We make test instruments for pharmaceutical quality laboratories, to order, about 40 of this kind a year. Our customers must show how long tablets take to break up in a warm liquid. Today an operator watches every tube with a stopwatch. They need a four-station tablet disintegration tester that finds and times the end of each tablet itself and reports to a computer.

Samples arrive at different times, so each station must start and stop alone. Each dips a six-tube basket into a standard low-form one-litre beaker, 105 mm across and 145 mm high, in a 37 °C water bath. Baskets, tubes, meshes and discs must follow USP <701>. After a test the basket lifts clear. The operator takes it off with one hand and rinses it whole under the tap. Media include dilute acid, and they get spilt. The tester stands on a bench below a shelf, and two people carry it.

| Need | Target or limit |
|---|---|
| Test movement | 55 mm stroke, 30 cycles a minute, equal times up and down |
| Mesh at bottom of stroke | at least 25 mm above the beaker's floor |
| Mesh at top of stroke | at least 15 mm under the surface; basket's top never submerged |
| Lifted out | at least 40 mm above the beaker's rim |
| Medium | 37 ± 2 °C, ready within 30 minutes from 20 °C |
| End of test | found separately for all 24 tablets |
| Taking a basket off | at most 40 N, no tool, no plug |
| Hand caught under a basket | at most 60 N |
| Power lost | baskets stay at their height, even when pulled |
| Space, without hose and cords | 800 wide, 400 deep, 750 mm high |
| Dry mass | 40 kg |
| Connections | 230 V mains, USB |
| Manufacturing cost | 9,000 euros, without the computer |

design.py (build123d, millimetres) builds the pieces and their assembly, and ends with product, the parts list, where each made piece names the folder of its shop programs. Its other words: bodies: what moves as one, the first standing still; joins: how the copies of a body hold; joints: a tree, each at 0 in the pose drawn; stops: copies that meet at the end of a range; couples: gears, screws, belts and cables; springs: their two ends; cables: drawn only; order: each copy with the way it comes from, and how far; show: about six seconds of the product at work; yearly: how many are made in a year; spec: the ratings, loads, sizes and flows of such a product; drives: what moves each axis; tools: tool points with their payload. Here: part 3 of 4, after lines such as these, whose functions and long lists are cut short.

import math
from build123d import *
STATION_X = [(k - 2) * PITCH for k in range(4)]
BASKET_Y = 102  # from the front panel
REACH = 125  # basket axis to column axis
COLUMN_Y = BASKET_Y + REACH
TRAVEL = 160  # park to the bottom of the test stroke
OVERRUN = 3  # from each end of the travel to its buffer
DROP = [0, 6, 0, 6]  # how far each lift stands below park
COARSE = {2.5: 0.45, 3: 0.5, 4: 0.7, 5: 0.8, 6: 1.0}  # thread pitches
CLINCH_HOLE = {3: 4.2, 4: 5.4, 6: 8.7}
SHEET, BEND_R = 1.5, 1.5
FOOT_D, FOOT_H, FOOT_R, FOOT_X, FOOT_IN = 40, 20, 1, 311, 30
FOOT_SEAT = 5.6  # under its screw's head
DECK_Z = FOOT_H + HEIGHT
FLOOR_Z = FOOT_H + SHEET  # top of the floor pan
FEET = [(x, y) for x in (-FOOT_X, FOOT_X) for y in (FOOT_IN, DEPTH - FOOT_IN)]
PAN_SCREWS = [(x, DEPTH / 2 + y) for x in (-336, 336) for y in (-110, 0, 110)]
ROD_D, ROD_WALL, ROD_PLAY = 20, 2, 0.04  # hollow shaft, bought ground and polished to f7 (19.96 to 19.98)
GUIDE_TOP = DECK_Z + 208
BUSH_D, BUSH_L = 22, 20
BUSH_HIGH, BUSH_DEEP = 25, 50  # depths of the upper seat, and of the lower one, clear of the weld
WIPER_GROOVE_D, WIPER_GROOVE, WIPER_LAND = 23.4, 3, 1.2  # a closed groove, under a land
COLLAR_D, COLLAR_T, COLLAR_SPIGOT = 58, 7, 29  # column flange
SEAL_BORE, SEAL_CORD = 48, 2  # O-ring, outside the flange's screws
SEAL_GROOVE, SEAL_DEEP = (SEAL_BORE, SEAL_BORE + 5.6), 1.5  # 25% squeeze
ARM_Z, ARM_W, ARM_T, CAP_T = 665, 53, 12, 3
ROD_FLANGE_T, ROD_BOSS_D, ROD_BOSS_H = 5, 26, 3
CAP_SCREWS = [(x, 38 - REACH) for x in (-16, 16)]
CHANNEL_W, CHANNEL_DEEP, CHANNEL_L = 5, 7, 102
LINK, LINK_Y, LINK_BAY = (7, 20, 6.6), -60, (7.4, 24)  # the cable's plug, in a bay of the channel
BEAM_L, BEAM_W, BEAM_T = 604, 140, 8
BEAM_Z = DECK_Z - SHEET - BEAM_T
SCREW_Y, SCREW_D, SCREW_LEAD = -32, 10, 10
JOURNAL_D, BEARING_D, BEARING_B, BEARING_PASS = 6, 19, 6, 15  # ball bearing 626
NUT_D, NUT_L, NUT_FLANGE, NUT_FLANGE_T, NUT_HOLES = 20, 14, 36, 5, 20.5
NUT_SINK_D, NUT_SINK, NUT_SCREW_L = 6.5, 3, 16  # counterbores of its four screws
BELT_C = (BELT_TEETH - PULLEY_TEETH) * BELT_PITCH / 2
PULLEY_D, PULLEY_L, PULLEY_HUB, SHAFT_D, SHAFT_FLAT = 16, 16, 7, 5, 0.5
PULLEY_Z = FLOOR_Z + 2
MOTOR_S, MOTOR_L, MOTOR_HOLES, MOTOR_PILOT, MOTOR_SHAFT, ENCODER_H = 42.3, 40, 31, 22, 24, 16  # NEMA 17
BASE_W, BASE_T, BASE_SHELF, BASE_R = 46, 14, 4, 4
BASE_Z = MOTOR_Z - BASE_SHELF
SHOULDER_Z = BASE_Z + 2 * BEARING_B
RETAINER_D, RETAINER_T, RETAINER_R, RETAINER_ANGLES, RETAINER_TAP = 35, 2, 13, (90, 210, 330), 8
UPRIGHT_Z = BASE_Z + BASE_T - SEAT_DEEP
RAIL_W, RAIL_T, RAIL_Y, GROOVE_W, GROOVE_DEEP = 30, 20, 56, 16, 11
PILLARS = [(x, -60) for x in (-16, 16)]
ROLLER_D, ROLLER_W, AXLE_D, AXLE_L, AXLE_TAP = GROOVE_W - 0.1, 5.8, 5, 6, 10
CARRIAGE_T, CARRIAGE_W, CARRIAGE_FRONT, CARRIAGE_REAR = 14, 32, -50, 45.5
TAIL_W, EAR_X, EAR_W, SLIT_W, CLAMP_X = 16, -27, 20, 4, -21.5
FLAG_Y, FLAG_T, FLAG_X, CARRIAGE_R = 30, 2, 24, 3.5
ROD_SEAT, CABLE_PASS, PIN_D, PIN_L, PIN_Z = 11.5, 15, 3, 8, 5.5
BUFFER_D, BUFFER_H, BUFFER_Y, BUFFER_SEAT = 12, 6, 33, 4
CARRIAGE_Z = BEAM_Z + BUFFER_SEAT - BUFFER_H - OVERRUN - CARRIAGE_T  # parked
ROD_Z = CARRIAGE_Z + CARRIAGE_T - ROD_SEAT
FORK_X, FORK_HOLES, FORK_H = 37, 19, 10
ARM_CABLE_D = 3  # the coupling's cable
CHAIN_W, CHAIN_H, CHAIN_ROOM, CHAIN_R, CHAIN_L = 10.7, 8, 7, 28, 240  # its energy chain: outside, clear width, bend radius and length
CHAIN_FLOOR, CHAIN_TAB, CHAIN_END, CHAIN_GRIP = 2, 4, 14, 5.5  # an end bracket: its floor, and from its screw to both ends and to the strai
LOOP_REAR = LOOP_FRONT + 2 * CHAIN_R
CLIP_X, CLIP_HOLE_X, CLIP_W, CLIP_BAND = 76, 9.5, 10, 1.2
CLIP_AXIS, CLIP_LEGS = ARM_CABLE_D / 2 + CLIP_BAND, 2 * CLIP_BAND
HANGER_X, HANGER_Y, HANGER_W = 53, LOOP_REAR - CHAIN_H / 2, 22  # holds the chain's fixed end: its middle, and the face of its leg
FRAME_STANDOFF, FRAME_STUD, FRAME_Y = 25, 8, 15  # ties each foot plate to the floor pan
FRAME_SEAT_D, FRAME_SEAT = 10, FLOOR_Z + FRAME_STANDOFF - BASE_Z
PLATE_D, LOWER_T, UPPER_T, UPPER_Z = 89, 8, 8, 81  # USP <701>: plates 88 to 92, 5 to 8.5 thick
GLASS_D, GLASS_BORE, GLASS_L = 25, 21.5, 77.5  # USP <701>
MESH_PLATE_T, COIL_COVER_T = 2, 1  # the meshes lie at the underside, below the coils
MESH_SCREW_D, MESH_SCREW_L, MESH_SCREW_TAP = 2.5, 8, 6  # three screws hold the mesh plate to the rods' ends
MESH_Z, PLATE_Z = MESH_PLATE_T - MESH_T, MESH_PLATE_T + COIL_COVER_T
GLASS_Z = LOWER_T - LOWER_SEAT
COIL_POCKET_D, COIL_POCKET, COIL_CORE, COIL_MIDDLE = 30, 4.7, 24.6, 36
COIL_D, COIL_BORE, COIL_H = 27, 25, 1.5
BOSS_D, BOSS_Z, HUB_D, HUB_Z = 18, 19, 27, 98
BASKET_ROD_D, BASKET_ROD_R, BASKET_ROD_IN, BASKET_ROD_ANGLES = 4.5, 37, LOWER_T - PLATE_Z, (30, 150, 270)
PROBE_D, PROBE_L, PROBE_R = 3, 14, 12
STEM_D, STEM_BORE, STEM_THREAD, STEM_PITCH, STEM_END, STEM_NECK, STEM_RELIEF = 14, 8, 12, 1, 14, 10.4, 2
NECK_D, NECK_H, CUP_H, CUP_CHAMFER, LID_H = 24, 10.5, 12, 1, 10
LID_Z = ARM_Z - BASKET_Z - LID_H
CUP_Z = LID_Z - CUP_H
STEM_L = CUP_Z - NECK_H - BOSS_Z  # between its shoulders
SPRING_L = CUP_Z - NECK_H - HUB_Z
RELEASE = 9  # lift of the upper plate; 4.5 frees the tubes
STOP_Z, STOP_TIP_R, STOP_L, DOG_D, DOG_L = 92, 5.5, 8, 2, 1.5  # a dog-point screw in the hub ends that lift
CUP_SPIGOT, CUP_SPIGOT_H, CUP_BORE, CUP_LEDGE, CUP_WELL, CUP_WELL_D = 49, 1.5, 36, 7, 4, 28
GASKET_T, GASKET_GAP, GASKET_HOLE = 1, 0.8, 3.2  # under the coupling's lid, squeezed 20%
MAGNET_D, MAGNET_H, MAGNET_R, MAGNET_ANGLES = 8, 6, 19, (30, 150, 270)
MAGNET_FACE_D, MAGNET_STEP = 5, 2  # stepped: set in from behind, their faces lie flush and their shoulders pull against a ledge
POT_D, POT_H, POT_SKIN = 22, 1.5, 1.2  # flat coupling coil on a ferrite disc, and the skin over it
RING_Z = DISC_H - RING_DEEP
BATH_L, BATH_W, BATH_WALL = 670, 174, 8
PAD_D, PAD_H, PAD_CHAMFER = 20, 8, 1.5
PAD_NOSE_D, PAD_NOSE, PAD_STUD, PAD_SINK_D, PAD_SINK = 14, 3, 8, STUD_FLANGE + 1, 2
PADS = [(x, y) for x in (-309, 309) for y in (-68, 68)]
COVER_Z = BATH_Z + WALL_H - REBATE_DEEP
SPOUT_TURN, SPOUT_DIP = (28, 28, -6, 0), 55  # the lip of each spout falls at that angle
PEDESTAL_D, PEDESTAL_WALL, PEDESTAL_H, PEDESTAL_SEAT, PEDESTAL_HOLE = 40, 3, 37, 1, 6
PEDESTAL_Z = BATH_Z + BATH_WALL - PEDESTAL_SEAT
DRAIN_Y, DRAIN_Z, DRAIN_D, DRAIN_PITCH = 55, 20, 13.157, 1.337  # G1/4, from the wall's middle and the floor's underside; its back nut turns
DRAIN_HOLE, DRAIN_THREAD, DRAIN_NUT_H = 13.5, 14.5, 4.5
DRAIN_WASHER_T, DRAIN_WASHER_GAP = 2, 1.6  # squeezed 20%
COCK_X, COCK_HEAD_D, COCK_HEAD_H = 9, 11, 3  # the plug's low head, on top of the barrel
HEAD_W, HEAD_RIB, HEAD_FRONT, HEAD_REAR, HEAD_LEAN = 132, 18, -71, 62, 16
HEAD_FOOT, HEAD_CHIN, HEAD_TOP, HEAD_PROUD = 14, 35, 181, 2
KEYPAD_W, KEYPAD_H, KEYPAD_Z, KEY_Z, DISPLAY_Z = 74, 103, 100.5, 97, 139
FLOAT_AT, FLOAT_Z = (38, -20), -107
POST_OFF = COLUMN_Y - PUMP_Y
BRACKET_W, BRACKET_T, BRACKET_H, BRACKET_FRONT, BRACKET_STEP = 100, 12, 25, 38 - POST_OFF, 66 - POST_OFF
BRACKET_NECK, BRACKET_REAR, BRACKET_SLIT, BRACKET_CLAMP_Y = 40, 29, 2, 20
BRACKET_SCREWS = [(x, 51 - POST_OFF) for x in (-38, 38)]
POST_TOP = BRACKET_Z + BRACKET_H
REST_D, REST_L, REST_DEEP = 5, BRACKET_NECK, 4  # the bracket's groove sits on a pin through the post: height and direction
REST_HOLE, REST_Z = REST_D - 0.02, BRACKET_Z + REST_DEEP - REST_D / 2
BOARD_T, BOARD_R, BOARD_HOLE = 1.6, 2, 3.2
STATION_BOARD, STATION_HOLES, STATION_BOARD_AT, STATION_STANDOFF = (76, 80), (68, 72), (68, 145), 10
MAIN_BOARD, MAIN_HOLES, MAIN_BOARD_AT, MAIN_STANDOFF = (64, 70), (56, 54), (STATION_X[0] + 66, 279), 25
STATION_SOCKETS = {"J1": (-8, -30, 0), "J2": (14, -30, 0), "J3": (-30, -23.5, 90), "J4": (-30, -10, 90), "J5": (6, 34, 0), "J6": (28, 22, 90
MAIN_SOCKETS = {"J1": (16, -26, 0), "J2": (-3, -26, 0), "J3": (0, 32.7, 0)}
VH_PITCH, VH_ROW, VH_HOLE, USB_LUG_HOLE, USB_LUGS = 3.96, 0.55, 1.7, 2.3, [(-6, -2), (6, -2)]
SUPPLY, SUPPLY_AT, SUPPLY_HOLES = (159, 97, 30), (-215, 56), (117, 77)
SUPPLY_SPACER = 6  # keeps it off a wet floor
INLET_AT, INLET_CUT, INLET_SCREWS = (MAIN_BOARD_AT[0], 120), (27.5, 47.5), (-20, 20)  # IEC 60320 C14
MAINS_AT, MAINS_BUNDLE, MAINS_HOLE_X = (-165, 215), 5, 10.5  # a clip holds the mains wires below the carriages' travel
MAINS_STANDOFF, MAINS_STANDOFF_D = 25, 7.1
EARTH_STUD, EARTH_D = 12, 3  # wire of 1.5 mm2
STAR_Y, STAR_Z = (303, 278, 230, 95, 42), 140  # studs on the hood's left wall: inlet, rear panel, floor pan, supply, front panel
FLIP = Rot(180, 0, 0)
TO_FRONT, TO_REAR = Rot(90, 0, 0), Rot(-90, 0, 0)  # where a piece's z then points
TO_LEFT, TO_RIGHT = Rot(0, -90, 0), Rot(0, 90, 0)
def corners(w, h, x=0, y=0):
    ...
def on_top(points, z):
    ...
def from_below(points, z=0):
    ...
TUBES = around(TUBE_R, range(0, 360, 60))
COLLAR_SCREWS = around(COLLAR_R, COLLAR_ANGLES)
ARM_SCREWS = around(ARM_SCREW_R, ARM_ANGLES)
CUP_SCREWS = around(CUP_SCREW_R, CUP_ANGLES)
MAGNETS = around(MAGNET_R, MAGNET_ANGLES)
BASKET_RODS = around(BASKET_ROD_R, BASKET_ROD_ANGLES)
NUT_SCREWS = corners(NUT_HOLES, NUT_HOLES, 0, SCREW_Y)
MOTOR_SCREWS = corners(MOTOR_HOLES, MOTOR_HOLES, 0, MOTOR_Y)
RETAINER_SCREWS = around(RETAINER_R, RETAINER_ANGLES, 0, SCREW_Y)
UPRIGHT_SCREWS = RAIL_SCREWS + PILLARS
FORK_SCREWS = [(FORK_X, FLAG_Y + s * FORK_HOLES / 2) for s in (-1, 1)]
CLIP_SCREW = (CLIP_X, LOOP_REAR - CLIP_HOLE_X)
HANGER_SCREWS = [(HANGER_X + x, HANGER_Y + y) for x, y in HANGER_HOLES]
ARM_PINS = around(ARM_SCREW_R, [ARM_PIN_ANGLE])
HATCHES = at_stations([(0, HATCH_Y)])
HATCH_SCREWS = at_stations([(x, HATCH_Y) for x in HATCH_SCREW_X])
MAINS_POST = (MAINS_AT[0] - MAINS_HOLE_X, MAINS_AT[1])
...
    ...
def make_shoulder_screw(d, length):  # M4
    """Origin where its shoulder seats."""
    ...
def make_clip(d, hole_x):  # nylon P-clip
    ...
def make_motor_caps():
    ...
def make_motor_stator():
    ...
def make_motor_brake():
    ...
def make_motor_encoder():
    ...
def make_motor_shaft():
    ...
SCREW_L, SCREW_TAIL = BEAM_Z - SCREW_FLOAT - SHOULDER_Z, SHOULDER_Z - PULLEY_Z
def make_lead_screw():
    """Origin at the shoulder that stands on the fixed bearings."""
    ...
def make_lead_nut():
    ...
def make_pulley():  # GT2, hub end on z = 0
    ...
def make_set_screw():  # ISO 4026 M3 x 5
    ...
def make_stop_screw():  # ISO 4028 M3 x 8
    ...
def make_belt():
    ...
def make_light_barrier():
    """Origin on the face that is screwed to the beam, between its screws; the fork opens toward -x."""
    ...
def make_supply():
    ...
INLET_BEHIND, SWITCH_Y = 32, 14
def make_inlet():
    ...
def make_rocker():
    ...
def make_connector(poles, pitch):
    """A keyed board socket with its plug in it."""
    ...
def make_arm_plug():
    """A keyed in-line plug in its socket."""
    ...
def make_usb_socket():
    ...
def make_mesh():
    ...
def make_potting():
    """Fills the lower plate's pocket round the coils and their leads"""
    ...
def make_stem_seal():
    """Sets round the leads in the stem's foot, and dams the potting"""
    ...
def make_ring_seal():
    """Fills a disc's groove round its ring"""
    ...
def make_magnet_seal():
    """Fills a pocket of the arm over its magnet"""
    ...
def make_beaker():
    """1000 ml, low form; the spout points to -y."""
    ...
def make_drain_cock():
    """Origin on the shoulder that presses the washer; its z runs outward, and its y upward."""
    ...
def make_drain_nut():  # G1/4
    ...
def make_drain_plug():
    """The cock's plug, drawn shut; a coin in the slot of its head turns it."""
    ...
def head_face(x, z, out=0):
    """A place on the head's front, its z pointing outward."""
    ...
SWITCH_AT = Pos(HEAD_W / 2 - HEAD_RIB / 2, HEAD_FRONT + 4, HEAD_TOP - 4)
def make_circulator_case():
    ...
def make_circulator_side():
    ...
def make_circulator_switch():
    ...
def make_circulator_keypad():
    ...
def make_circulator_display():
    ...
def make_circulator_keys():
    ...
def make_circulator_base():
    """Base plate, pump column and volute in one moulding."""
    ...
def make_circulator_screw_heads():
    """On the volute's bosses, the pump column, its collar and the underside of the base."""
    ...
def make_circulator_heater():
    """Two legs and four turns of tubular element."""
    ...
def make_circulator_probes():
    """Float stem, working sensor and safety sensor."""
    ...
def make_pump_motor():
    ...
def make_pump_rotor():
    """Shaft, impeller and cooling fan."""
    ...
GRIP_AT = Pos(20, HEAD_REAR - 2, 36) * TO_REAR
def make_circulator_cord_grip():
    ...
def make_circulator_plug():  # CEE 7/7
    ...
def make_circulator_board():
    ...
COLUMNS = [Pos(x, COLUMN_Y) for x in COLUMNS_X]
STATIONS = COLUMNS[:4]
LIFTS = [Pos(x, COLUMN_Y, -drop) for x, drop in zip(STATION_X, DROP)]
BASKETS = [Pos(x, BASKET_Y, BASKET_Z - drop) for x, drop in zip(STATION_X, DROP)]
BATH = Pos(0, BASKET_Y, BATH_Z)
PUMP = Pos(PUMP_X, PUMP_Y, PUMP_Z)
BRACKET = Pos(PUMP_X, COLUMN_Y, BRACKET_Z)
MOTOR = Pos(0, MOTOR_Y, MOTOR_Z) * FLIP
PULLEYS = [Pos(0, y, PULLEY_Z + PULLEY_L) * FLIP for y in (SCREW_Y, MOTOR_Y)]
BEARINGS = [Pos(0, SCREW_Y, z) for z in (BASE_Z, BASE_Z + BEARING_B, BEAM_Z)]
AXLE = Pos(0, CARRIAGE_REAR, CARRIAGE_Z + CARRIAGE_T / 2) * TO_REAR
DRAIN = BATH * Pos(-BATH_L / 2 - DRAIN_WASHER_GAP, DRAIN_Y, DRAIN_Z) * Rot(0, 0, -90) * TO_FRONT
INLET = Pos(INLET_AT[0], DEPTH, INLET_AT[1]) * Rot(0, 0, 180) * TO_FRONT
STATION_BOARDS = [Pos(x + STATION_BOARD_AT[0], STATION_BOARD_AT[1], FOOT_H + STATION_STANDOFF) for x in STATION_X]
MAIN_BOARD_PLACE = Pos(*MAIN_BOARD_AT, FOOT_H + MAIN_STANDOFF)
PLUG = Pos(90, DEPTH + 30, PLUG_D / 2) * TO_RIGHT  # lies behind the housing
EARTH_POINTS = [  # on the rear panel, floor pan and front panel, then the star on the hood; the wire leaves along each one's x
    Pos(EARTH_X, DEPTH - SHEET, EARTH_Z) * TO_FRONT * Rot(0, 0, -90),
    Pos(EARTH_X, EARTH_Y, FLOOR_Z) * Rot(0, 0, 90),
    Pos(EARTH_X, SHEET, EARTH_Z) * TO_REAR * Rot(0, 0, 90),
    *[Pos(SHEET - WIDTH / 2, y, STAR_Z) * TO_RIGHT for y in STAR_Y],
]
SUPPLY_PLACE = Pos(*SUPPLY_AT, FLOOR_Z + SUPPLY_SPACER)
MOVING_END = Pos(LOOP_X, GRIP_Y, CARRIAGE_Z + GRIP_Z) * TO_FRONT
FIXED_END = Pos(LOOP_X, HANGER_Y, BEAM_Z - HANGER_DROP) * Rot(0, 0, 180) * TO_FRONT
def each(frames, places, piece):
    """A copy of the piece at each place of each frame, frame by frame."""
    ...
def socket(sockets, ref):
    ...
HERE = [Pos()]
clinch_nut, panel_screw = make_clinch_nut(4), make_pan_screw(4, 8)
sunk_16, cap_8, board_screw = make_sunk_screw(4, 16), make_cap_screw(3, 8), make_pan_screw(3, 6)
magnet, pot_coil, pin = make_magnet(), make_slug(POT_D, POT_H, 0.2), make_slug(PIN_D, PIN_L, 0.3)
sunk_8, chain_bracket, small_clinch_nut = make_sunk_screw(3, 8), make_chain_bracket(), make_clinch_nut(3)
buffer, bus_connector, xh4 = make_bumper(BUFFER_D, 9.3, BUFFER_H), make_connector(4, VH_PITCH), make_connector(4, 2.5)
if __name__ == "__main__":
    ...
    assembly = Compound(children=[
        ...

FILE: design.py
        *each(HERE, from_below(PAN_SCREWS, FOOT_H), panel_screw),  # Panel screw
        *each(HERE, on_top(HATCH_SCREWS, FLOOR_Z), clinch_nut),  # Clinch nut M4
        *each(HERE, on_top(HATCHES, FOOT_H - SHEET), make_belt_cover()),  # Belt cover
        *each(HERE, from_below(HATCH_SCREWS, FOOT_H - SHEET), panel_screw),  # Panel screw
        *each(STATIONS, Pos(0, FRAME_Y, BASE_Z + FRAME_SEAT), make_frame_standoff()),  # Frame standoff
        *each(HERE, from_below(FRAME_POSTS, FOOT_H), panel_screw),  # Frame screw
        *each(HERE, on_top(FEET, FLOOR_Z), make_clinch_nut(6)),  # Clinch nut M6
        *each(HERE, on_top(FEET, FOOT_H), make_foot()),  # Foot
        *each(HERE, from_below(FEET, FOOT_H - FOOT_SEAT), make_cap_screw(6, 12)),  # Foot screw
        # drives
        Pos(0, COLUMN_Y, BEAM_Z) * make_drive_beam(),  # Drive beam-1
        *each(STATIONS, Pos(0, 0, BASE_Z), make_foot_plate()),  # Foot plate
        *each(STATIONS, Pos(0, RAIL_Y, UPRIGHT_Z), make_rail()),  # Rail
        *each(STATIONS, on_top(PILLARS, UPRIGHT_Z), make_pillar()),  # Pillar
        *each(STATIONS, from_below(UPRIGHT_SCREWS, BASE_Z), make_sunk_screw(4, 20)),  # Foot plate screw
        *each(STATIONS, on_top(UPRIGHT_SCREWS, BEAM_Z + BEAM_T), sunk_16),  # Beam screw
        *each(STATIONS, BEARINGS, make_ring(BEARING_D, 10.3, BEARING_B)),  # Bearing outer ring
        *each(STATIONS, BEARINGS, make_ring(10.2, JOURNAL_D, BEARING_B)),  # Bearing inner ring
        *each(STATIONS, Pos(0, SCREW_Y, BASE_Z - RETAINER_T), make_retainer()),  # Bearing retainer
        *each(STATIONS, from_below(RETAINER_SCREWS, BASE_Z - RETAINER_T), cap_8),  # Retainer screw
        *each(STATIONS, Pos(0, SCREW_Y, SHOULDER_Z), make_lead_screw()),  # Lead screw
        *each(STATIONS, Pos(0, SCREW_Y, BASE_Z) * FLIP, make_thin_nut()),  # Bearing nut
        *each(STATIONS, MOTOR, make_motor_caps()),  # Motor caps
        *each(STATIONS, MOTOR, make_motor_stator()),  # Motor stator
        *each(STATIONS, MOTOR, make_motor_brake()),  # Motor brake
        *each(STATIONS, MOTOR, make_motor_encoder()),  # Motor encoder
        *each(STATIONS, MOTOR, make_motor_shaft()),  # Motor shaft
        *each(STATIONS, from_below(MOTOR_SCREWS, BASE_Z), cap_8),  # Motor screw
        *each(STATIONS, PULLEYS, make_pulley()),  # Pulley
        *each(STATIONS, [p * Pos(SHAFT_D / 2 - SHAFT_FLAT + 5, 0, PULLEY_HUB / 2) * TO_RIGHT for p in PULLEYS], make_set_screw()),  # Pulley set screw
        *each(STATIONS, Pos(0, SCREW_Y - BELT_C / 2, PULLEY_Z + (PULLEY_L - PULLEY_HUB) / 2), make_belt()),  # Belt
        *each(STATIONS, [Pos(0, BUFFER_Y, BASE_Z + BASE_T) * FLIP, Pos(0, BUFFER_Y, BEAM_Z + BUFFER_SEAT)], buffer),  # Buffer
        *each(STATIONS, Pos(FORK_X, FLAG_Y, BEAM_Z), make_light_barrier()),  # Light barrier
        *each(STATIONS, from_below(FORK_SCREWS, BEAM_Z - FORK_H), make_cap_screw(3, 16)),  # Barrier screw
        *each(STATIONS, Pos(CLIP_X, LOOP_REAR, BEAM_Z) * Rot(0, 0, -90) * FLIP, make_clip(ARM_CABLE_D, CLIP_HOLE_X)),  # Cable clip
        *each(STATIONS, from_below([CLIP_SCREW], BEAM_Z - CLIP_LEGS), panel_screw),  # Clip screw

        *each(STATIONS, Pos(HANGER_X, HANGER_Y, BEAM_Z), make_chain_hanger()),  # Chain hanger
        *each(STATIONS, from_below(HANGER_SCREWS, BEAM_Z - SHEET), panel_screw),  # Hanger screw
        *each(STATIONS, FIXED_END * Pos(0, 0, -SHEET) * FLIP, small_clinch_nut),  # Hanger nut
        *each(STATIONS, FIXED_END, chain_bracket),  # Fixed chain end
        *each(STATIONS, FIXED_END * Pos(0, 0, CHAIN_FLOOR), sunk_8),  # Fixed end screw
        # columns
        *each(COLUMNS, Pos(0, 0, DECK_Z), make_column_flange()),  # Column flange
        *each(COLUMNS, Pos(0, 0, DECK_Z + SEAL_DEEP / 2), make_o_ring()),  # O-ring
        *each(COLUMNS, on_top(COLLAR_SCREWS, DECK_Z + COLLAR_T), sunk_16),  # Flange screw
        *each(STATIONS, Pos(0, 0, BEAM_Z), make_guide_tube()),  # Guide tube
        *each(STATIONS, [Pos(0, 0, BEAM_Z + BUSH_DEEP - BUSH_L), Pos(0, 0, GUIDE_TOP - BUSH_HIGH)], make_ring(BUSH_D, ROD_D + 0.04, BUSH_L)),  # Bush
        *each(STATIONS, Pos(0, 0, GUIDE_TOP - WIPER_LAND - WIPER_GROOVE), make_wiper()),  # Wiper
        # lifts
        *each(LIFTS, Pos(0, 0, CARRIAGE_Z), make_carriage()),  # Carriage
        *each(LIFTS, Pos(0, SCREW_Y, CARRIAGE_Z), make_lead_nut()),  # Lead nut
        *each(LIFTS, on_top(NUT_SCREWS, CARRIAGE_Z + CARRIAGE_T - NUT_SINK), make_cap_screw(3, NUT_SCREW_L)),  # Nut screw
        *each(LIFTS, Pos(CLAMP_X, EAR_W / 2, CARRIAGE_Z + CARRIAGE_T / 2) * TO_REAR, make_cap_screw(4, 20)),  # Clamp screw
        *each(LIFTS, Pos(CARRIAGE_W / 2, 0, CARRIAGE_Z + PIN_Z) * TO_LEFT, pin),  # Rod pin
        *each(LIFTS, MOVING_END, chain_bracket),  # Moving chain end
        *each(LIFTS, MOVING_END * Pos(0, 0, CHAIN_FLOOR), sunk_8),  # Moving end screw
        *each(LIFTS, AXLE, make_shoulder_screw(AXLE_D, AXLE_L)),  # Roller axle
        *each(LIFTS, AXLE * Pos(0, 0, (AXLE_L - ROLLER_W) / 2), make_roller()),  # Roller
        *each(LIFTS, Pos(0, 0, ROD_Z), make_lift_rod()),  # Lift rod
        *each(LIFTS, Pos(0, 0, ARM_Z), make_rod_flange()),  # Rod flange
        *each(LIFTS, on_top(ARM_PINS, ARM_Z - ROD_FLANGE_T), pin),  # Arm pin
        *each(LIFTS, Pos(0, 0, ARM_Z), make_arm()),  # Arm
        *each(LIFTS, on_top(ARM_MAGNETS, ARM_Z), magnet),  # Arm magnet
        *each(LIFTS, on_top(ARM_MAGNETS, ARM_Z + MAGNET_H), make_magnet_seal()),  # Magnet seal
        *each(LIFTS, Pos(0, -REACH, ARM_Z + ARM_T - ARM_POT_DEEP), pot_coil),  # Arm coil
        *each(LIFTS, Pos(0, LINK_Y, ARM_Z + ARM_T - CHANNEL_DEEP), make_arm_plug()),  # Arm plug
        *each(LIFTS, Pos(0, 0, ARM_Z + ARM_T), make_arm_cap()),  # Arm cap
        *each(LIFTS, on_top(ARM_SCREWS, ARM_Z + ARM_T + CAP_T), make_sunk_screw(4, 20)),  # Arm screw
        *each(LIFTS, on_top(CAP_SCREWS, ARM_Z + ARM_T + CAP_T), make_sunk_screw(4, 12)),  # Cap screw
        # baskets
        *each(BASKETS, Pos(), make_lower_plate()),  # Lower plate
        *each(BASKETS, on_top(TUBES, COIL_POCKET - COIL_H), make_ring(COIL_D, COIL_BORE, COIL_H)),  # Sensing coil
        *each(BASKETS, Pos(0, -PROBE_R, COIL_POCKET), make_slug(PROBE_D, PROBE_L, 0.5)),  # Thermistor
        *each(BASKETS, Pos(), make_potting()),  # Potting
        *each(BASKETS, Pos(0, 0, MESH_PLATE_T), make_coil_cover()),  # Coil cover
        *each(BASKETS, Pos(), make_mesh_plate()),  # Mesh plate
        *each(BASKETS, from_below(BASKET_RODS), make_sunk_screw(MESH_SCREW_D, MESH_SCREW_L)),  # Mesh screw
        *each(BASKETS, on_top(BASKET_RODS, LOWER_T - BASKET_ROD_IN), make_basket_rod()),  # Basket rod
        *each(BASKETS, Pos(0, 0, BOSS_Z), make_stem()),  # Stem
        *each(BASKETS, Pos(0, 0, BOSS_Z - STEM_END), make_stem_seal()),  # Stem seal
        *each(BASKETS, on_top(TUBES, MESH_Z), make_mesh()),  # Mesh
        *each(BASKETS, on_top(TUBES, GLASS_Z), make_ring(GLASS_D, GLASS_BORE, GLASS_L)),  # Glass tube
        *each(BASKETS, on_top(TUBES, MESH_PLATE_T), make_disc()),  # Disc
        *each(BASKETS, on_top(TUBES, MESH_PLATE_T + RING_Z), make_disc_ring()),  # Disc ring
        *each(BASKETS, on_top(TUBES, MESH_PLATE_T + RING_Z), make_ring_seal()),  # Ring seal
        *each(BASKETS, Pos(0, 0, UPPER_Z), make_upper_plate()),  # Upper plate
        *each(BASKETS, Pos(0, STOP_TIP_R, STOP_Z) * TO_REAR, make_stop_screw()),  # Stop screw
        *each(BASKETS, Pos(0, 0, HUB_Z), make_spring()),  # Spring
        *each(BASKETS, Pos(0, 0, CUP_Z), make_coupling_cup()),  # Coupling cup
        *each(BASKETS, Pos(0, 0, CUP_Z + CUP_LEDGE), make_basket_board()),  # Basket board
        *each(BASKETS, Pos(0, 0, CUP_Z + CUP_TOP + (GASKET_GAP - GASKET_T) / 2), make_lid_gasket()),  # Lid gasket
        *each(BASKETS, Pos(0, 0, LID_Z), make_coupling_lid()),  # Coupling lid
        *each(BASKETS, from_below(MAGNETS, LID_Z + LID_H), magnet),  # Basket magnet
        *each(BASKETS, Pos(0, 0, LID_Z + LID_POT_DEEP - POT_H), pot_coil),  # Basket coil
        *each(BASKETS, on_top(CUP_SCREWS, LID_Z + LID_H), make_sunk_screw(3, 16)),  # Lid screw
        # bath
        BATH * make_bath_floor(),  # Bath floor-1
        BATH * Pos(0, BATH_W / 2) * TO_FRONT * make_bath_side(),  # Bath side-1
        BATH * Rot(0, 0, 180) * Pos(0, BATH_W / 2) * TO_FRONT * make_bath_front(),  # Bath front-1
        BATH * Rot(0, 0, -90) * Pos(0, BATH_L / 2) * TO_FRONT * make_bath_end(),  # Bath end-1
        BATH * Rot(0, 0, 90) * Pos(0, BATH_L / 2) * TO_FRONT * make_bath_drain_end(),  # Bath drain end-1
        *each([BATH], on_top(PADS, -PAD_H), make_weld_stud(PAD_STUD)),  # Pad stud
        *each([BATH], on_top(PADS, -PAD_H), make_bath_pad()),  # Bath pad
        *each(HERE, [Pos(x, BASKET_Y, PEDESTAL_Z) for x in STATION_X], make_pedestal()),  # Pedestal
        Pos(0, BASKET_Y, COVER_Z) * make_bath_cover(),  # Bath cover-1
        *each(HERE, [Pos(x, BASKET_Y, PEDESTAL_Z + PEDESTAL_H) * Rot(0, 0, a) for x, a in zip(STATION_X, SPOUT_TURN)], make_beaker()),  # Beaker
        DRAIN * make_drain_cock(),  # Drain cock-1
        DRAIN * Pos(0, 0, -(DRAIN_WASHER_GAP + DRAIN_WASHER_T) / 2) * make_ring(17, 13.2, DRAIN_WASHER_T),  # Drain washer-1
        DRAIN * Pos(0, 0, -DRAIN_WASHER_GAP - BATH_WALL) * FLIP * make_drain_nut(),  # Drain nut-1
        DRAIN * Pos(0, 0, COCK_X) * TO_REAR * make_drain_plug(),  # Drain plug-1
        # circulator
        COLUMNS[4] * Pos(0, 0, BEAM_Z) * make_post(),  # Post-1
        COLUMNS[4] * Pos(0, 0, POST_TOP) * make_post_plug(),  # Post plug-1
        COLUMNS[4] * Pos(-REST_L / 2, 0, REST_Z) * TO_RIGHT * make_slug(REST_D, REST_L, 0.5),  # Post pin-1
        BRACKET * make_bracket(),  # Bracket-1
        BRACKET * Pos(BRACKET_NECK / 2, BRACKET_CLAMP_Y, BRACKET_H / 2) * TO_RIGHT * make_cap_screw(5, 35),  # Bracket clamp screw-1
        *each([BRACKET], from_below(BRACKET_SCREWS, BRACKET_SINK), make_cap_screw(5, 16)),  # Circulator screw
        PUMP * make_circulator_base(),  # Circulator base-1
        PUMP * make_circulator_case(),  # Circulator case-1
        *each([PUMP], [Pos(s * (HEAD_W / 2 - 0.5), 0, 0) for s in (-1, 1)], make_circulator_side()),  # Circulator side
        PUMP * SWITCH_AT * make_circulator_switch(),  # Circulator switch-1
        PUMP * head_face(0, KEYPAD_Z) * make_circulator_keypad(),  # Circulator keypad-1
        PUMP * head_face(0, DISPLAY_Z) * make_circulator_display(),  # Circulator display-1
        PUMP * head_face(0, KEY_Z, 0.6) * make_circulator_keys(),  # Circulator keys-1
        PUMP * head_face(0, KEYPAD_Z, -3) * make_circulator_board(),  # Circulator board-1
        PUMP * make_circulator_screw_heads(),  # Circulator screw heads-1
        PUMP * make_circulator_heater(),  # Circulator heater-1
        PUMP * make_circulator_probes(),  # Circulator probes-1
        PUMP * Pos(*FLOAT_AT, FLOAT_Z) * make_ring(24, 7.4, 20),  # Circulator float-1
        PUMP * Pos(0, 0, HEAD_FOOT) * make_pump_motor(),  # Pump motor-1
        PUMP * make_pump_rotor(),  # Pump rotor-1
        PUMP * GRIP_AT * make_circulator_cord_grip(),  # Circulator strain relief-1
        PLUG * make_circulator_plug(),  # Circulator plug-1
        # electrics
        SUPPLY_PLACE * make_supply(),  # Power supply-1
        *each(HERE, on_top(SUPPLY_SCREWS, FLOOR_Z), make_ring(6, 3.2, SUPPLY_SPACER)),  # Supply spacer
        *each(HERE, from_below(SUPPLY_SCREWS, FOOT_H), make_pan_screw(3, 10)),  # Supply screw
        INLET * make_inlet(),  # Mains inlet-1
        INLET * Pos(0, SWITCH_Y, 2) * Rot(0, -9, 0) * make_rocker(),  # Mains rocker-1
        *each([INLET], [Pos(x, 0, -SHEET) * FLIP for x in INLET_SCREWS], small_clinch_nut),  # Clinch nut M3
        *each([INLET], [Pos(x, 0, 3) for x in INLET_SCREWS], sunk_8),  # Inlet screw
        Pos(*MAINS_POST, FOOT_H) * make_ring(MAINS_STANDOFF_D, 4, MAINS_STANDOFF),  # Mains standoff-1
        Pos(*MAINS_AT, FOOT_H + MAINS_STANDOFF) * Rot(0, 0, 180) * make_clip(MAINS_BUNDLE, MAINS_HOLE_X),  # Mains clip-1
        Pos(*MAINS_POST, FOOT_H + MAINS_STANDOFF + CLIP_LEGS) * panel_screw,  # Mains clip screw-1
        *each(EARTH_POINTS, Pos(), make_weld_stud(EARTH_STUD)),  # Earth stud
        *each(EARTH_POINTS, Pos(0, 0, 1), make_earth_lug()),  # Earth lug
        *each(EARTH_POINTS, Pos(0, 0, 1.8), make_flange_nut()),  # Earth nut
        *each(HERE, on_top(STATION_POSTS, FOOT_H), make_ring(CLINCH_HOLE[3], 3, STATION_STANDOFF)),  # Short standoff
        *each(HERE, on_top(MAIN_POSTS, FOOT_H), make_ring(CLINCH_HOLE[3], 3, MAIN_STANDOFF)),  # Long standoff
        *each(STATION_BOARDS, Pos(), make_station_board()),  # Station board
        MAIN_BOARD_PLACE * make_main_board(),  # Main board-1
        *each(STATION_BOARDS, on_top(corners(*STATION_HOLES), BOARD_T), board_screw),  # Board screw
        *each([MAIN_BOARD_PLACE], on_top(corners(*MAIN_HOLES), BOARD_T), board_screw),  # Board screw
        *each(STATION_BOARDS, [socket(STATION_SOCKETS, "J1"), socket(STATION_SOCKETS, "J2")], bus_connector),  # Bus connector
        *each(STATION_BOARDS, socket(STATION_SOCKETS, "J3"), xh4),  # Motor connector
        *each(STATION_BOARDS, socket(STATION_SOCKETS, "J4"), make_connector(4, 2)),  # Encoder connector
        *each(STATION_BOARDS, socket(STATION_SOCKETS, "J5"), make_connector(3, 2.5)),  # Barrier connector
        *each(STATION_BOARDS, socket(STATION_SOCKETS, "J6"), make_connector(2, 2)),  # Coil connector
        *each(STATION_BOARDS, socket(STATION_SOCKETS, "J8"), make_connector(2, 2.5)),  # Brake connector
        MAIN_BOARD_PLACE * socket(MAIN_SOCKETS, "J1") * make_connector(2, VH_PITCH),  # Supply connector-1
        MAIN_BOARD_PLACE * socket(MAIN_SOCKETS, "J2") * bus_connector,  # Main bus connector-1
        MAIN_BOARD_PLACE * socket(MAIN_SOCKETS, "J3") * make_usb_socket(),  # USB socket-1
    ])


# ================================================================ product
def made(folder, material, finish, **more):
    return {"folder": folder, "material": material, "finish": finish, **more}


def bought(name, material, finish, grams, **more):
    return {"bought": name, "material": material, "finish": finish, "grams": grams, **more}


def standard(name, finish="stainless steel"):
    return {"bought": name, "finish": finish}


def thread(male, d, start, end, pitch=None):
    return {"male": male, "d": d, "pitch": pitch or COARSE[d], "from": list(start), "to": list(end)}


STEEL, ALUMINIUM, BLACK = "stainless steel 304", "aluminium 6061-T6", "black plastic"
HARDENED = "hardened stainless steel"  # clinch nuts and standoffs as sold for stainless sheet: plain ones are no harder than the 304
STEPPER = "closed-loop stepper motor 42 x 40, NEMA 17 flange, D shaft 5, 0.42 N m, 1.7 A, encoder 1000 lines, power-off brake 0.25 N m, 24 V 3.5 W"
LEAD_SCREW = "lead screw 10 x 10, stainless, ends machined, with flanged self-lubricating nut of PTFE-filled acetal"
CHAIN = f"energy chain 5 x {CHAIN_ROOM}, bend radius {CHAIN_R}, {CHAIN_L} long, with end brackets and strain reliefs"
CIRCULATOR = "immersion circulator 230 V 2000 W, with pump motor 30 W, thermostat, float switch and safety cut-out"
MAINS = "IEC appliance inlet with switch and fuse, C14, 10 A, screwed, with fully insulated receptacles"
COCK = "miniature bulkhead drain cock G1/4 with slotted head and hose tail 8, stainless"
MAGNET = f"stepped disc magnet {MAGNET_D} x {MAGNET_H}, step {MAGNET_FACE_D} x {MAGNET_STEP}, NdFeB N35, nickel-plated and parylene-coated"

PIECES = {
    "Hood": made("hood", STEEL, "brushed stainless steel"),
    "Floor pan": made("floor_pan", STEEL, "brushed stainless steel"),
    "Front panel": made("front_panel", STEEL, "brushed stainless steel"),
    "Rear panel": made("rear_panel", STEEL, "brushed stainless steel"),
    "Drip hood": made("drip_hood", STEEL, "brushed stainless steel"),
    "Belt cover": made("belt_cover", STEEL, "brushed stainless steel"),
    "Drive beam": made("drive_beam", ALUMINIUM, "aluminium"),
    "Foot plate": made("foot_plate", ALUMINIUM, "aluminium"),
    "Rail": made("rail", ALUMINIUM, "aluminium"),
    "Pillar": made("pillar", ALUMINIUM, "aluminium"),
    "Bearing retainer": made("retainer", STEEL, "stainless steel"),
    "Carriage": made("carriage", ALUMINIUM, "aluminium"),
    "Roller": made("roller", "acetal (POM)", "white plastic"),
    "Column flange": made("column_flange", STEEL, "stainless steel"),
    "Guide tube": made("guide_tube", STEEL, "polished stainless steel"),
    "Post": made("post", STEEL, "polished stainless steel"),
    "Lift rod": made("lift_rod", STEEL, "polished stainless steel"),
    "Rod flange": made("rod_flange", STEEL, "polished stainless steel"),
    "Arm": made("arm", "PVC", BLACK),
    "Arm cap": made("arm_cap", STEEL, "polished stainless steel"),
    "Lower plate": made("lower_plate", "PVC", BLACK, threads=[thread(False, STEM_THREAD, (0, 0, BOSS_Z), (0, 0, COIL_POCKET), STEM_PITCH)]),
    "Coil cover": made("coil_cover", "PVC", BLACK),
    "Upper plate": made("upper_plate", "PVC", BLACK),
    "Basket rod": made("basket_rod", "stainless steel 316", "stainless steel"),
    "Stem": made("stem", "stainless steel 316", "black ptfe paint", threads=[thread(True, STEM_THREAD, (0, 0, -STEM_RELIEF), (0, 0, -STEM_END), STEM_PITCH), thread(True, STEM_THREAD, (0, 0, STEM_L + STEM_RELIEF), (0, 0, STEM_L + STEM_END), STEM_PITCH)]),
    "Spring": made("spring", STEEL, "stainless steel"),
    "Coupling cup": made("coupling_cup", "PVC", BLACK, threads=[thread(False, STEM_THREAD, (0, 0, -NECK_H), (0, 0, CUP_WELL), STEM_PITCH)]),
    "Coupling lid": made("coupling_lid", "PVC", BLACK),
    "Lid gasket": made("lid_gasket", "silicone", "black rubber"),
    "Disc": made("disc", "acrylic", "clear"),
    "Disc ring": made("disc_ring", "copper", "copper"),
    "Bath floor": made("bath_floor", "acrylic", "clear"),
    "Bath side": made("bath_side", "acrylic", "clear"),
    "Bath end": made("bath_end", "acrylic", "clear"),
    "Bath drain end": made("bath_drain_end", "acrylic", "clear"),
    "Bath cover": made("bath_cover", "acrylic", "clear"),
    "Bath pad": made("bath_pad", "PVC", "#efe9d8 plastic"),
    "Pedestal": made("pedestal", "acrylic", "clear"),
    "Bracket": made("bracket", ALUMINIUM, "black anodised aluminium"),
    "Station board": made("station_board", "FR4", "green"),
    "Main board": made("main_board", "FR4", "green"),
    "Basket board": made("basket_board", "FR4", "green"),
    "Chain hanger": made("chain_hanger", STEEL, "stainless steel"),
    "Mesh plate": made("mesh_plate", "PVC", BLACK),
    "Bath front": made("bath_front", "acrylic", "clear"),
    "Hanger nut": standard("CLINCH M3", HARDENED),
    "Clinch nut M3": standard("CLINCH M3", HARDENED),
    "Clinch nut M4": standard("CLINCH M4", HARDENED),
    "Clinch nut M6": standard("CLINCH M6", HARDENED),
    "Short standoff": standard(f"STANDOFF M3x{STATION_STANDOFF}", HARDENED),
    "Long standoff": standard(f"STANDOFF M3x{MAIN_STANDOFF}", HARDENED),
    "Mains standoff": standard(f"STANDOFF M4x{MAINS_STANDOFF}", HARDENED),
    "Frame screw": standard("ISO7045 M4x8"),
    "Hanger screw": standard("ISO7045 M4x8"),
    "Mains clip screw": standard("ISO7045 M4x8"),
    "Panel screw": standard("ISO7045 M4x8"),
    "Clip screw": standard("ISO7045 M4x8"),
    "Board screw": standard("ISO7045 M3x6"),
    "Supply screw": standard("ISO7045 M3x10"),
    "Foot screw": standard("ISO4762 M6x12"),
    "Retainer screw": standard("ISO4762 M3x8"),
    "Motor screw": standard("ISO4762 M3x8"),
    "Barrier screw": standard("ISO4762 M3x16"),
    "Clamp screw": standard("ISO4762 M4x20"),
    "Circulator screw": standard("ISO4762 M5x16"),
    "Bracket clamp screw": standard("ISO4762 M5x35"),
    "Inlet screw": standard("ISO10642 M3x8"),
    "Nut screw": standard(f"ISO4762 M3x{NUT_SCREW_L}"),  # tightened with the lift run down, so that nut and rod stand in line
    "Mesh screw": standard(f"ISO10642 M{MESH_SCREW_D}x{MESH_SCREW_L}", "stainless steel 316"),
    "Fixed end screw": standard("ISO10642 M3x8"),
    "Moving end screw": standard("ISO10642 M3x8"),
    "Lid screw": standard("ISO10642 M3x16"),
    "Cap screw": standard("ISO10642 M4x12"),
    "Beam screw": standard("ISO10642 M4x16"),
    "Arm screw": standard("ISO10642 M4x20"),
    "Foot plate screw": standard("ISO10642 M4x20"),
    "Pulley set screw": standard("ISO4026 M3x5", "blackened steel"),  # on the shaft's flat, with thread locker
    "Bearing nut": standard("ISO4035 M6"),  # with thread locker; the lift's weight goes through the shoulder, not this nut
    "Rod pin": standard(f"ISO2338 {PIN_D}x{PIN_L}"),
    "Arm pin": standard(f"ISO2338 {PIN_D}x{PIN_L}"),
    "Post pin": standard(f"ISO2338 {REST_D}x{REST_L}"),
    "Bearing outer ring": standard("BEARING 626", "steel"),
    "Bearing inner ring": standard("BEARING 626", "steel"),
    "O-ring": standard(f"ORING {SEAL_BORE}x{SEAL_CORD}", "black rubber"),
    "Arm magnet": bought(MAGNET, "sintered NdFeB", "nickel", 1.8),
    "Basket magnet": bought(MAGNET, "sintered NdFeB", "nickel", 1.8),
    "Foot": bought("cylindrical rubber foot 40 x 20, with moulded-in steel washer, screw hole M6, 40 kg", "rubber", "black rubber", 31),
    "Buffer": bought("self-adhesive rubber foot 12 x 6, 2 kg", "polyurethane", "black rubber", 0.6),
    "Pad stud": bought("large-flange weld stud M4 x 8, stainless A2", STEEL, "stainless steel", 1.4, threads=[thread(True, 4, (0, 0, 1), (0, 0, PAD_STUD))]),
    "Corner weld": bought("TIG filler rod 308L, 1.6", STEEL, "brushed stainless steel", 0.5),
    # soft enough, at 8 kPa, to stay squeezed between the panels' screws
    "Panel seal": bought("soft closed-cell EPDM foam tape 15 x 3, self-adhesive", "foam EPDM", "black rubber", 8),
    "Panel spacer": bought("nylon spacer M4, 9 x 4.3 x 2, self-adhesive", "pa6", BLACK, 0.1),
    "Supply spacer": bought("aluminium round spacer M3 x 6, plain, outside 6", "aluminium 6061", "aluminium", 0.3),
    "Frame standoff": bought(
        "male-female hexagon standoff M4 x 25 + 8, 7 across flats, brass", "brass", "nickel", 9,
        threads=[thread(True, 4, (0, 0, 0), (0, 0, FRAME_STUD)), thread(False, 4, (0, 0, -FRAME_STANDOFF), (0, 0, FRAME_STUD - FRAME_STANDOFF))],
    ),
    # the plug's ribs and the bushes are sold oversize, and drawn as they sit
    "Post plug": bought("tube end plug or cap, plug for tube dia. 25 x 1-2.5", "polyethylene", BLACK, 2.9),
    "Bush": bought("polymer plain bush 20 x 22 x 20", "filled pa6 with solid lubricant", "dark grey plastic", 2),
    "Wiper": bought("snap-in rod wiper 20 x 23.4 x 3, thin lip, NBR, machined to size by a seal maker", "rubber NBR", "grey rubber", 0.4),
    "Stop screw": bought("set screw with dog point ISO 4028 M3 x 8, A4, with locking patch", "stainless steel 316", "stainless steel", 0.3, threads=[thread(True, 3, (0, 0, STOP_L), (0, 0, DOG_L + 0.5))]),
    # the ring under its head is not drawn
    "Flange screw": bought("countersunk sealing screw M4 x 16, A2, with an O-ring under its head", STEEL, "stainless steel", 1.7, threads=[thread(True, 4, (0, 0, -2.5), (0, 0, -16))]),
    "Roller axle": bought("shoulder screw 5 x 6, M4, 12.9, with locking patch", "alloy steel 12.9", "blackened steel", 3.4, threads=[thread(True, 4, (0, 0, -2), (0, 0, -8))]),
    "Motor caps": bought(STEPPER, "die-cast aluminium", "aluminium", 53, threads=[thread(False, 3, (x, y, 0), (x, y, -4.5)) for x, y in corners(MOTOR_HOLES, MOTOR_HOLES)]),
    "Motor stator": bought(STEPPER, "laminated steel", "black paint", 223),
    "Motor brake": bought(STEPPER, "steel", "black paint", 170),
    "Motor encoder": bought(STEPPER, "ABS", BLACK, 25),
    "Motor shaft": bought(STEPPER, "stainless steel 303", "ground steel", 4),
    # five starts of 2 mm pitch; the threads list the pitch and the couple gives the lead
    "Lead screw": bought(LEAD_SCREW, "stainless steel 303", "bright steel", 105, threads=[thread(True, SCREW_D, (0, 0, 1), (0, 0, SCREW_L - 1), 2), thread(True, JOURNAL_D, (0, 0, -2 * BEARING_B), (0, 0, PULLEY_L - SCREW_TAIL))]),
    # it runs dry: 0.05 MPa at 0.26 m/s, and about 0.03 um of wear an hour
    "Lead nut": bought(LEAD_SCREW, "acetal (POM), PTFE-filled", "dark grey plastic", 12, threads=[thread(False, SCREW_D, (0, 0, -NUT_FLANGE_T), (0, 0, NUT_L), 2)] + [thread(False, 3, (x, y, 0), (x, y, -NUT_FLANGE_T)) for x, y in corners(NUT_HOLES, NUT_HOLES)]),
    "Pulley": bought("timing pulley GT2, 20 teeth, 6 mm belt, bore 5", "aluminium 6061", "aluminium", 6, threads=[thread(False, 3, (SHAFT_D / 2, 0, PULLEY_HUB / 2), (PULLEY_D / 2, 0, PULLEY_HUB / 2))]),
    "Belt": bought("timing belt round-tooth 2 mm, 6 wide, endless, 168 long, 84 teeth", "rubber", "black rubber", 1.2, flexible=True),
    "Light barrier": bought("fork light barrier, slot 5 mm, 5 V 20 mA, with lead", "PC", BLACK, 5),
    "Cable clip": bought("nylon P-clip 3 mm, 10 wide, M4, black", "pa6", BLACK, 0.5, flexible=True),
    "Fixed chain end": bought(CHAIN, "pa6", BLACK, 4),
    "Moving chain end": bought(CHAIN, "pa6", BLACK, 4),
    "Mains clip": bought("nylon P-clip 5 mm, 10 wide, M4, black", "pa6", BLACK, 0.6, flexible=True),
    "Arm coil": bought("wireless power coil 15 uH, 0.5 ohm, on a ferrite disc, 22 x 1.5", "ferrite", "dark grey", 2.5),
    "Basket coil": bought("wireless power coil 27 uH, 1.1 ohm, on a ferrite disc, 22 x 1.5", "ferrite", "dark grey", 2.5),
    "Arm plug": bought("keyed in-line plug and socket, 2 poles, 2 A", "pa6", "white plastic", 0.8),
    "Sensing coil": bought("self-bonded air coil 25 x 27 x 1.5, 100 uH", "copper", "copper", 0.7),
    "Thermistor": bought("NTC 10 k probe in stainless sleeve 3 x 14", "stainless steel 316", "stainless steel", 0.5),
    "Potting": bought("epoxy potting resin, black", "epoxy resin", BLACK, 2),
    "Stem seal": bought("neutral-cure silicone sealant", "silicone", "black rubber", 0.3),
    "Magnet seal": bought("epoxy potting resin, black", "epoxy resin", BLACK, 0.3),
    "Ring seal": bought("epoxy casting resin filled with hollow glass spheres, 0.70 g/cm3", "epoxy resin", "white plastic", 0.04),
    # its wires are fused where they cross, so that it loads its coil always alike
    "Mesh": bought("sinter-bonded woven wire mesh disc 25, opening 2.0, wire 0.63", "stainless steel 316", "stainless steel", 1),

    "Glass tube": bought("borosilicate tube 25 x 21.5 x 77.5, ground to length and fire-polished", "glass", "clear", 22),
    "Beaker": bought("borosilicate beaker 1000 ml, low form, 105 x 145", "glass", "clear", 250),
    "Drain cock": bought(COCK, "stainless steel 316", "stainless steel", 38, threads=[thread(True, DRAIN_D, (0, 0, 0), (0, 0, -DRAIN_THREAD), DRAIN_PITCH)]),
    "Drain washer": bought("flat sealing washer for G1/4, 13.2 x 17 x 2, EPDM", "rubber EPDM", "black rubber", 0.2),
    "Drain nut": bought("back nut G1/4, PP", "PP", "#e8eaea plastic", 0.5, threads=[thread(False, DRAIN_D, (0, 0, 0), (0, 0, DRAIN_NUT_H), DRAIN_PITCH)]),
    "Drain plug": bought(COCK, "stainless steel 316", "stainless steel", 7),
    "Circulator base": bought(CIRCULATOR, "PPS-GF40", "#1c1c20 plastic", 330, threads=[thread(False, 5, (x, y + POST_OFF, 0), (x, y + POST_OFF, 11)) for x, y in BRACKET_SCREWS]),
    "Circulator case": bought(CIRCULATOR, "PC-ABS V0", "#e6e7e8 plastic", 300),
    "Circulator side": bought(CIRCULATOR, "PC-ABS V0", "#2e3130 plastic", 25),
    "Circulator switch": bought(CIRCULATOR, "PC", "#d8202c plastic", 4),
    "Circulator keypad": bought(CIRCULATOR, "PET", "#4c4f60 plastic", 6),
    "Circulator display": bought(CIRCULATOR, "PC", "#141416 plastic", 4),
    "Circulator keys": bought(CIRCULATOR, "PET", "#e6e7f0 plastic", 1),
    "Circulator board": bought(CIRCULATOR, "FR4", "green", 150),
    "Circulator heater": bought(CIRCULATOR, "stainless steel 316", "stainless steel", 240),
    "Circulator screw heads": bought(CIRCULATOR, "stainless steel 316", "stainless steel", 3),
    "Circulator probes": bought(CIRCULATOR, "stainless steel 316", "stainless steel", 30),
    "Circulator float": bought(CIRCULATOR, "PP", "#8f8f8f plastic", 5),
    "Pump motor": bought(CIRCULATOR, "laminated steel", "grey steel", 700),
    "Pump rotor": bought(CIRCULATOR, "stainless steel 316", "stainless steel", 80),
    "Circulator strain relief": bought(CIRCULATOR, "pa6", BLACK, 3),
    "Circulator plug": bought("moulded Schuko mains plug, 16 A, on a three-core cord of 1.5 mm2", "pvc", BLACK, 250),
    # the clear cover over its terminals is not drawn
    "Power supply": bought("enclosed power supply 24 V 150 W, 6.5 A, 159 x 97 x 30, with terminal cover", "aluminium", "aluminium", 480, threads=[thread(False, 3, (x, y, 0), (x, y, 3.5)) for x, y in corners(*SUPPLY_HOLES)]),
    "Mains inlet": bought(MAINS, "pa6", BLACK, 28),
    "Mains rocker": bought(MAINS, "pc", "red plastic", 1.5),
    "Earth stud": bought("large-flange weld stud M4 x 12, stainless A2", STEEL, "stainless steel", 1.8, threads=[thread(True, 4, (0, 0, 1), (0, 0, EARTH_STUD))]),
    "Earth lug": bought("crimp ring terminal M4, bare, 1.5-2.5 mm2", "copper, tinned", "tin", 0.7),
    "Earth nut": bought("serrated flange nut M4, class 8, zinc plated", "steel, class 8", "zinc steel", 1.5, threads=[thread(False, 4, (0, 0, 0), (0, 0, 4.6))]),
    "Bus connector": bought("JST VH socket and plug, 4 poles, 10 A", "pa6", "white plastic", 3),
    "Main bus connector": bought("JST VH socket and plug, 4 poles, 10 A", "pa6", "white plastic", 3),
    "Supply connector": bought("JST VH socket and plug, 2 poles, 10 A", "pa6", "white plastic", 1.6),
    "Motor connector": bought("JST XH socket and plug, 4 poles, 3 A", "pa6", "white plastic", 1),
    "Encoder connector": bought("JST PH socket and plug, 4 poles, 2 A", "pa6", "white plastic", 0.7),
    "Barrier connector": bought("JST XH socket and plug, 3 poles, 3 A", "pa6", "white plastic", 0.8),
    "Coil connector": bought("JST PH socket and plug, 2 poles, 2 A", "pa6", "white plastic", 0.4),
    "Brake connector": bought("JST XH socket and plug, 2 poles, 3 A", "pa6", "white plastic", 0.6),
    "USB socket": bought("USB type B board socket", "brass", "nickel", 3.5),
}

# ---------------------------------------------------------------- copies
STATION_NUMBERS = range(1, len(STATIONS) + 1)
PER_STATION = {
    "Pillar": 2, "Foot plate screw": 4, "Beam screw": 4, "Bearing outer ring": 3, "Bearing inner ring": 3, "Retainer screw": 3,
    "Motor screw": 4, "Pulley": 2, "Pulley set screw": 2, "Buffer": 2, "Barrier screw": 2, "Flange screw": 3, "Bush": 2,
    "Nut screw": 4, "Hanger screw": 2, "Mesh screw": 3, "Arm magnet": 3, "Magnet seal": 3, "Arm screw": 3, "Cap screw": 2, "Basket rod": 3, "Basket magnet": 3, "Lid screw": 3,
    "Sensing coil": 6, "Mesh": 6, "Glass tube": 6, "Disc": 6, "Disc ring": 6, "Ring seal": 6, "Bus connector": 2,
}


def copies(name, first, last=None):
    return [f"{name}-{k}" for k in range(first, (last or first) + 1)]


def of(n, *names):
    """All copies of these pieces at station n."""
    return [copy for name in names for copy in copies(name, (n - 1) * PER_STATION.get(name, 1) + 1, n * PER_STATION.get(name, 1))]


def everywhere(*names):
    return [copy for n in STATION_NUMBERS for copy in of(n, *names)]


def one(n, name, k=0):
    return of(n, name)[k]


def xyz(place, *offset):
    return [round(v, 3) for v in (place * Pos(*offset)).position]


MOTOR_PARTS = ("Motor caps", "Motor stator", "Motor brake", "Motor encoder", "Motor shaft")
CONNECTORS = ("Bus connector", "Motor connector", "Encoder connector", "Barrier connector", "Coil connector", "Brake connector")
MAIN_CONNECTORS = ["Supply connector-1", "Main bus connector-1", "USB socket-1"]
CIRCULATOR_PARTS = [f"{name}-1" for name, piece in PIECES.items() if piece.get("bought") == CIRCULATOR] + ["Circulator side-2"]
LIFTED = (
    "Carriage", "Lead nut", "Nut screw", "Clamp screw", "Rod pin", "Roller axle", "Moving chain end", "Moving end screw",
    "Lift rod", "Rod flange", "Arm pin", "Arm", "Arm magnet", "Magnet seal", "Arm coil", "Arm plug", "Arm cap", "Arm screw", "Cap screw",
    "Lower plate", "Sensing coil", "Thermistor", "Potting", "Coil cover", "Mesh plate", "Mesh screw", "Basket rod", "Stem", "Stem seal", "Mesh", "Glass tube", "Disc", "Disc ring", "Ring seal",
    "Spring", "Coupling cup", "Basket board", "Lid gasket", "Coupling lid", "Basket magnet", "Basket coil", "Lid screw",
)
HOOD_NUTS = [copies("Clinch nut M4", 4, 6), copies("Clinch nut M4", 10, 12), copies("Clinch nut M4", 13, 18)]  # front, rear, bottom
PAN_NUTS = [copies("Clinch nut M4", 1, 3), copies("Clinch nut M4", 7, 9), copies("Clinch nut M4", 19, 26)]  # front, rear, hatches
STANDOFFS = copies("Short standoff", 1, 16) + copies("Long standoff", 1, 4) + ["Mains standoff-1"]
BATH_SIDES, BATH_ENDS = ["Bath side-1", "Bath front-1"], ["Bath end-1", "Bath drain end-1"]
EARTHED = ["Rear panel-1", "Floor pan-1", "Front panel-1"] + ["Hood-1"] * len(STAR_Y)
UP, DOWN, FRONT, REAR, LEFT, RIGHT = [0, 0, 1], [0, 0, -1], [0, -1, 0], [0, 1, 0], [-1, 0, 0], [1, 0, 0]

# ---------------------------------------------------------------- bodies and joints
BODIES = {"frame": ["Hood-1"], "pump rotor": ["Pump rotor-1"], "rocker": ["Mains rocker-1"], "cock plug": ["Drain plug-1"]}
JOINTS, STOPS, SPRINGS, COUPLES, DRIVES, TOOLS = [], [], [], [], [], []
for n, station, lift, basket, drop in zip(STATION_NUMBERS, STATIONS, LIFTS, BASKETS, DROP):
    lowest, highest = drop - TRAVEL - OVERRUN, drop + OVERRUN
    BODIES[f"carrier {n}"] = of(n, *LIFTED)
    BODIES[f"spindle {n}"] = of(n, "Lead screw", "Bearing inner ring", "Bearing nut") + [one(n, "Pulley"), one(n, "Pulley set screw")]
    BODIES[f"rotor {n}"] = [one(n, "Motor shaft"), one(n, "Pulley", 1), one(n, "Pulley set screw", 1)]
    BODIES[f"wheel {n}"] = of(n, "Roller")
    BODIES[f"tube holder {n}"] = of(n, "Upper plate", "Stop screw")
    JOINTS += [
        {"name": f"lift {n}", "type": "slide", "on": "frame", "moves": f"carrier {n}", "at": xyz(station, 0, 0, GUIDE_TOP - BUSH_HIGH + BUSH_L / 2), "axis": UP, "range": [lowest, highest]},
        {"name": f"screw {n}", "type": "hinge", "on": "frame", "moves": f"spindle {n}", "at": xyz(station, 0, SCREW_Y, BASE_Z + BEARING_B), "axis": UP},
        {"name": f"motor {n}", "type": "hinge", "on": "frame", "moves": f"rotor {n}", "at": xyz(station * MOTOR), "axis": UP},
        {"name": f"roller {n}", "type": "hinge", "on": f"carrier {n}", "moves": f"wheel {n}", "at": xyz(lift * AXLE, 0, 0, AXLE_L / 2), "axis": REAR},
        # a hand lifts the upper plate against its spring to change the tubes
        {"name": f"tube release {n}", "type": "slide", "on": f"carrier {n}", "moves": f"tube holder {n}", "at": xyz(basket, 0, 0, UPPER_Z + UPPER_T), "axis": UP, "range": [0, RELEASE]},
    ]
    STOPS.append({"joint": f"tube release {n}", "at": RELEASE, "between": of(n, "Stop screw", "Stem")})
    SPRINGS.append({"copy": one(n, "Spring"), "from": [f"tube holder {n}", xyz(basket, 0, 0, HUB_Z)], "to": [f"carrier {n}", xyz(basket, 0, 0, HUB_Z + SPRING_L)]})
    STOPS += [{"joint": f"lift {n}", "at": end, "between": [one(n, "Carriage"), buffer_copy]} for end, buffer_copy in zip((lowest, highest), of(n, "Buffer"))]
    COUPLES += [
        {"follows": f"screw {n}", "drive": f"lift {n}", "ratio": -360 / SCREW_LEAD, "between": of(n, "Lead screw", "Lead nut"), "unit": True},
        {"follows": f"motor {n}", "drive": f"screw {n}", "between": of(n, "Pulley")[::-1], "belt": one(n, "Belt")},
        {"follows": f"roller {n}", "drive": f"lift {n}", "between": of(n, "Roller", "Rail"), "friction": True},
    ]
    DRIVES.append({"joint": f"lift {n}", "by": of(n, "Motor stator", "Motor shaft"), "rated": 65, "peak": 105, "speed": 100, "brake": True})
    TOOLS.append({"on": one(n, "Lower plate"), "at": xyz(basket, 0, 0, PLATE_Z), "payload_kg": 0.05})  # six tablets and the liquid that clings
JOINTS += [
    {"name": "pump", "type": "hinge", "on": "frame", "moves": "pump rotor", "at": xyz(PUMP, 0, 0, HEAD_FOOT), "axis": UP},
    {"name": "mains switch", "type": "hinge", "on": "frame", "moves": "rocker", "at": xyz(INLET, 0, SWITCH_Y, 2), "axis": UP, "range": [0, 18], "holds_by": ["Mains inlet-1", "Mains rocker-1"]},
    {"name": "drain", "type": "hinge", "on": "frame", "moves": "cock plug", "at": xyz(DRAIN, 0, 0, COCK_X), "axis": UP, "range": [0, 90], "holds_by": ["Drain cock-1", "Drain plug-1"]},
]
DRIVES.append({"joint": "pump", "by": ["Pump motor-1", "Pump rotor-1"], "rated": 0.03, "peak": 0.05, "speed": 16200, "brake": False})


# ---------------------------------------------------------------- joins
def join(parts, to, how):
    return [[part, to, how] for part in parts]


JOINS = [
    *join(sum(HOOD_NUTS, []), "Hood-1", "press"),
    *join(sum(PAN_NUTS, []) + copies("Clinch nut M6", 1, 4) + STANDOFFS, "Floor pan-1", "press"),
    *join(copies("Clinch nut M3", 1, 2), "Rear panel-1", "press"),
    *[[stud, sheet, "weld"] for stud, sheet in zip(copies("Earth stud", 1, len(EARTHED)), EARTHED)],
    *join(copies("Corner weld", 1, 4) + copies("Pad stud", 1, 4), "Hood-1", "weld"),
    ["Drip hood-1", "Rear panel-1", "weld"],
    *join(["Panel seal-1"] + copies("Panel spacer", 1, 6), "Front panel-1", "glue"),
    *join(["Panel seal-2"] + copies("Panel spacer", 7, 12), "Rear panel-1", "glue"),
    ["Post-1", "Column flange-5", "weld"],
    ["Bracket-1", "Post-1", "clamp"],
    *join(["Post plug-1", "Post pin-1"], "Post-1", "press"),
    *join(BATH_SIDES + BATH_ENDS + everywhere("Pedestal"), "Bath floor-1", "glue"),
    *[[side, end, "glue"] for side in BATH_SIDES for end in BATH_ENDS],
    *[["Bath cover-1", wall, "rests"] for wall in BATH_SIDES + BATH_ENDS],
    *[["Bath floor-1", pad, "rests"] for pad in copies("Bath pad", 1, 4)],
    *join(MAIN_CONNECTORS, "Main board-1", "solder"),
]
for n in STATION_NUMBERS:
    JOINS += [
        *join(of(n, "Bearing outer ring")[:2], one(n, "Foot plate"), "press"),
        [one(n, "Bearing outer ring", 2), "Drive beam-1", "press"],  # the screw's upper journal floats in this one
        [one(n, "Buffer"), one(n, "Foot plate"), "glue"],
        [one(n, "Buffer", 1), "Drive beam-1", "glue"],
        [*of(n, "Hanger nut", "Chain hanger"), "press"],
        [*of(n, "Guide tube", "Column flange"), "weld"],
        *join(of(n, "Bush"), one(n, "Guide tube"), "press"),
        [*of(n, "Wiper", "Guide tube"), "snap"],
        [*of(n, "Rod pin", "Carriage"), "press"],
        [*of(n, "Carriage", "Lift rod"), "clamp"],
        [*of(n, "Rod flange", "Lift rod"), "weld"],
        [*of(n, "Arm pin", "Rod flange"), "press"],
        *join(of(n, "Arm magnet", "Magnet seal", "Arm coil"), one(n, "Arm"), "glue"),
        *join(of(n, "Basket rod"), one(n, "Lower plate"), "glue"),
        *join(of(n, "Sensing coil", "Lower plate"), one(n, "Potting"), "glue"),
        *join(of(n, "Thermistor", "Coil cover"), one(n, "Lower plate"), "glue"),
        [*of(n, "Stem seal", "Stem"), "glue"],
        *join(of(n, "Lower plate", "Coupling cup"), one(n, "Stem"), "glue"),  # epoxy locks and seals both threads
        [*of(n, "Basket board", "Coupling cup"), "glue"],
        *join(of(n, "Basket magnet", "Basket coil"), one(n, "Coupling lid"), "glue"),  # bedded in epoxy, which seals each magnet's step
        # face on face, three pairs hold 33 N against 6 N of basket and liquid; a hand pulls the basket off
        *[[lower, upper, "magnet"] for lower, upper in zip(of(n, "Basket magnet"), of(n, "Arm magnet"))],
        *[[part, seal, "glue"] for name in ("Disc", "Disc ring") for part, seal in zip(of(n, name), of(n, "Ring seal"))],
        *[[disc, mesh, "rests"] for disc, mesh in zip(of(n, "Disc"), of(n, "Mesh"))],
        *join(of(n, "Glass tube"), one(n, "Lower plate"), "rests"),
        [*of(n, "Beaker", "Pedestal"), "rests"],
        *join(of(n, *CONNECTORS), one(n, "Station board"), "solder"),
    ]
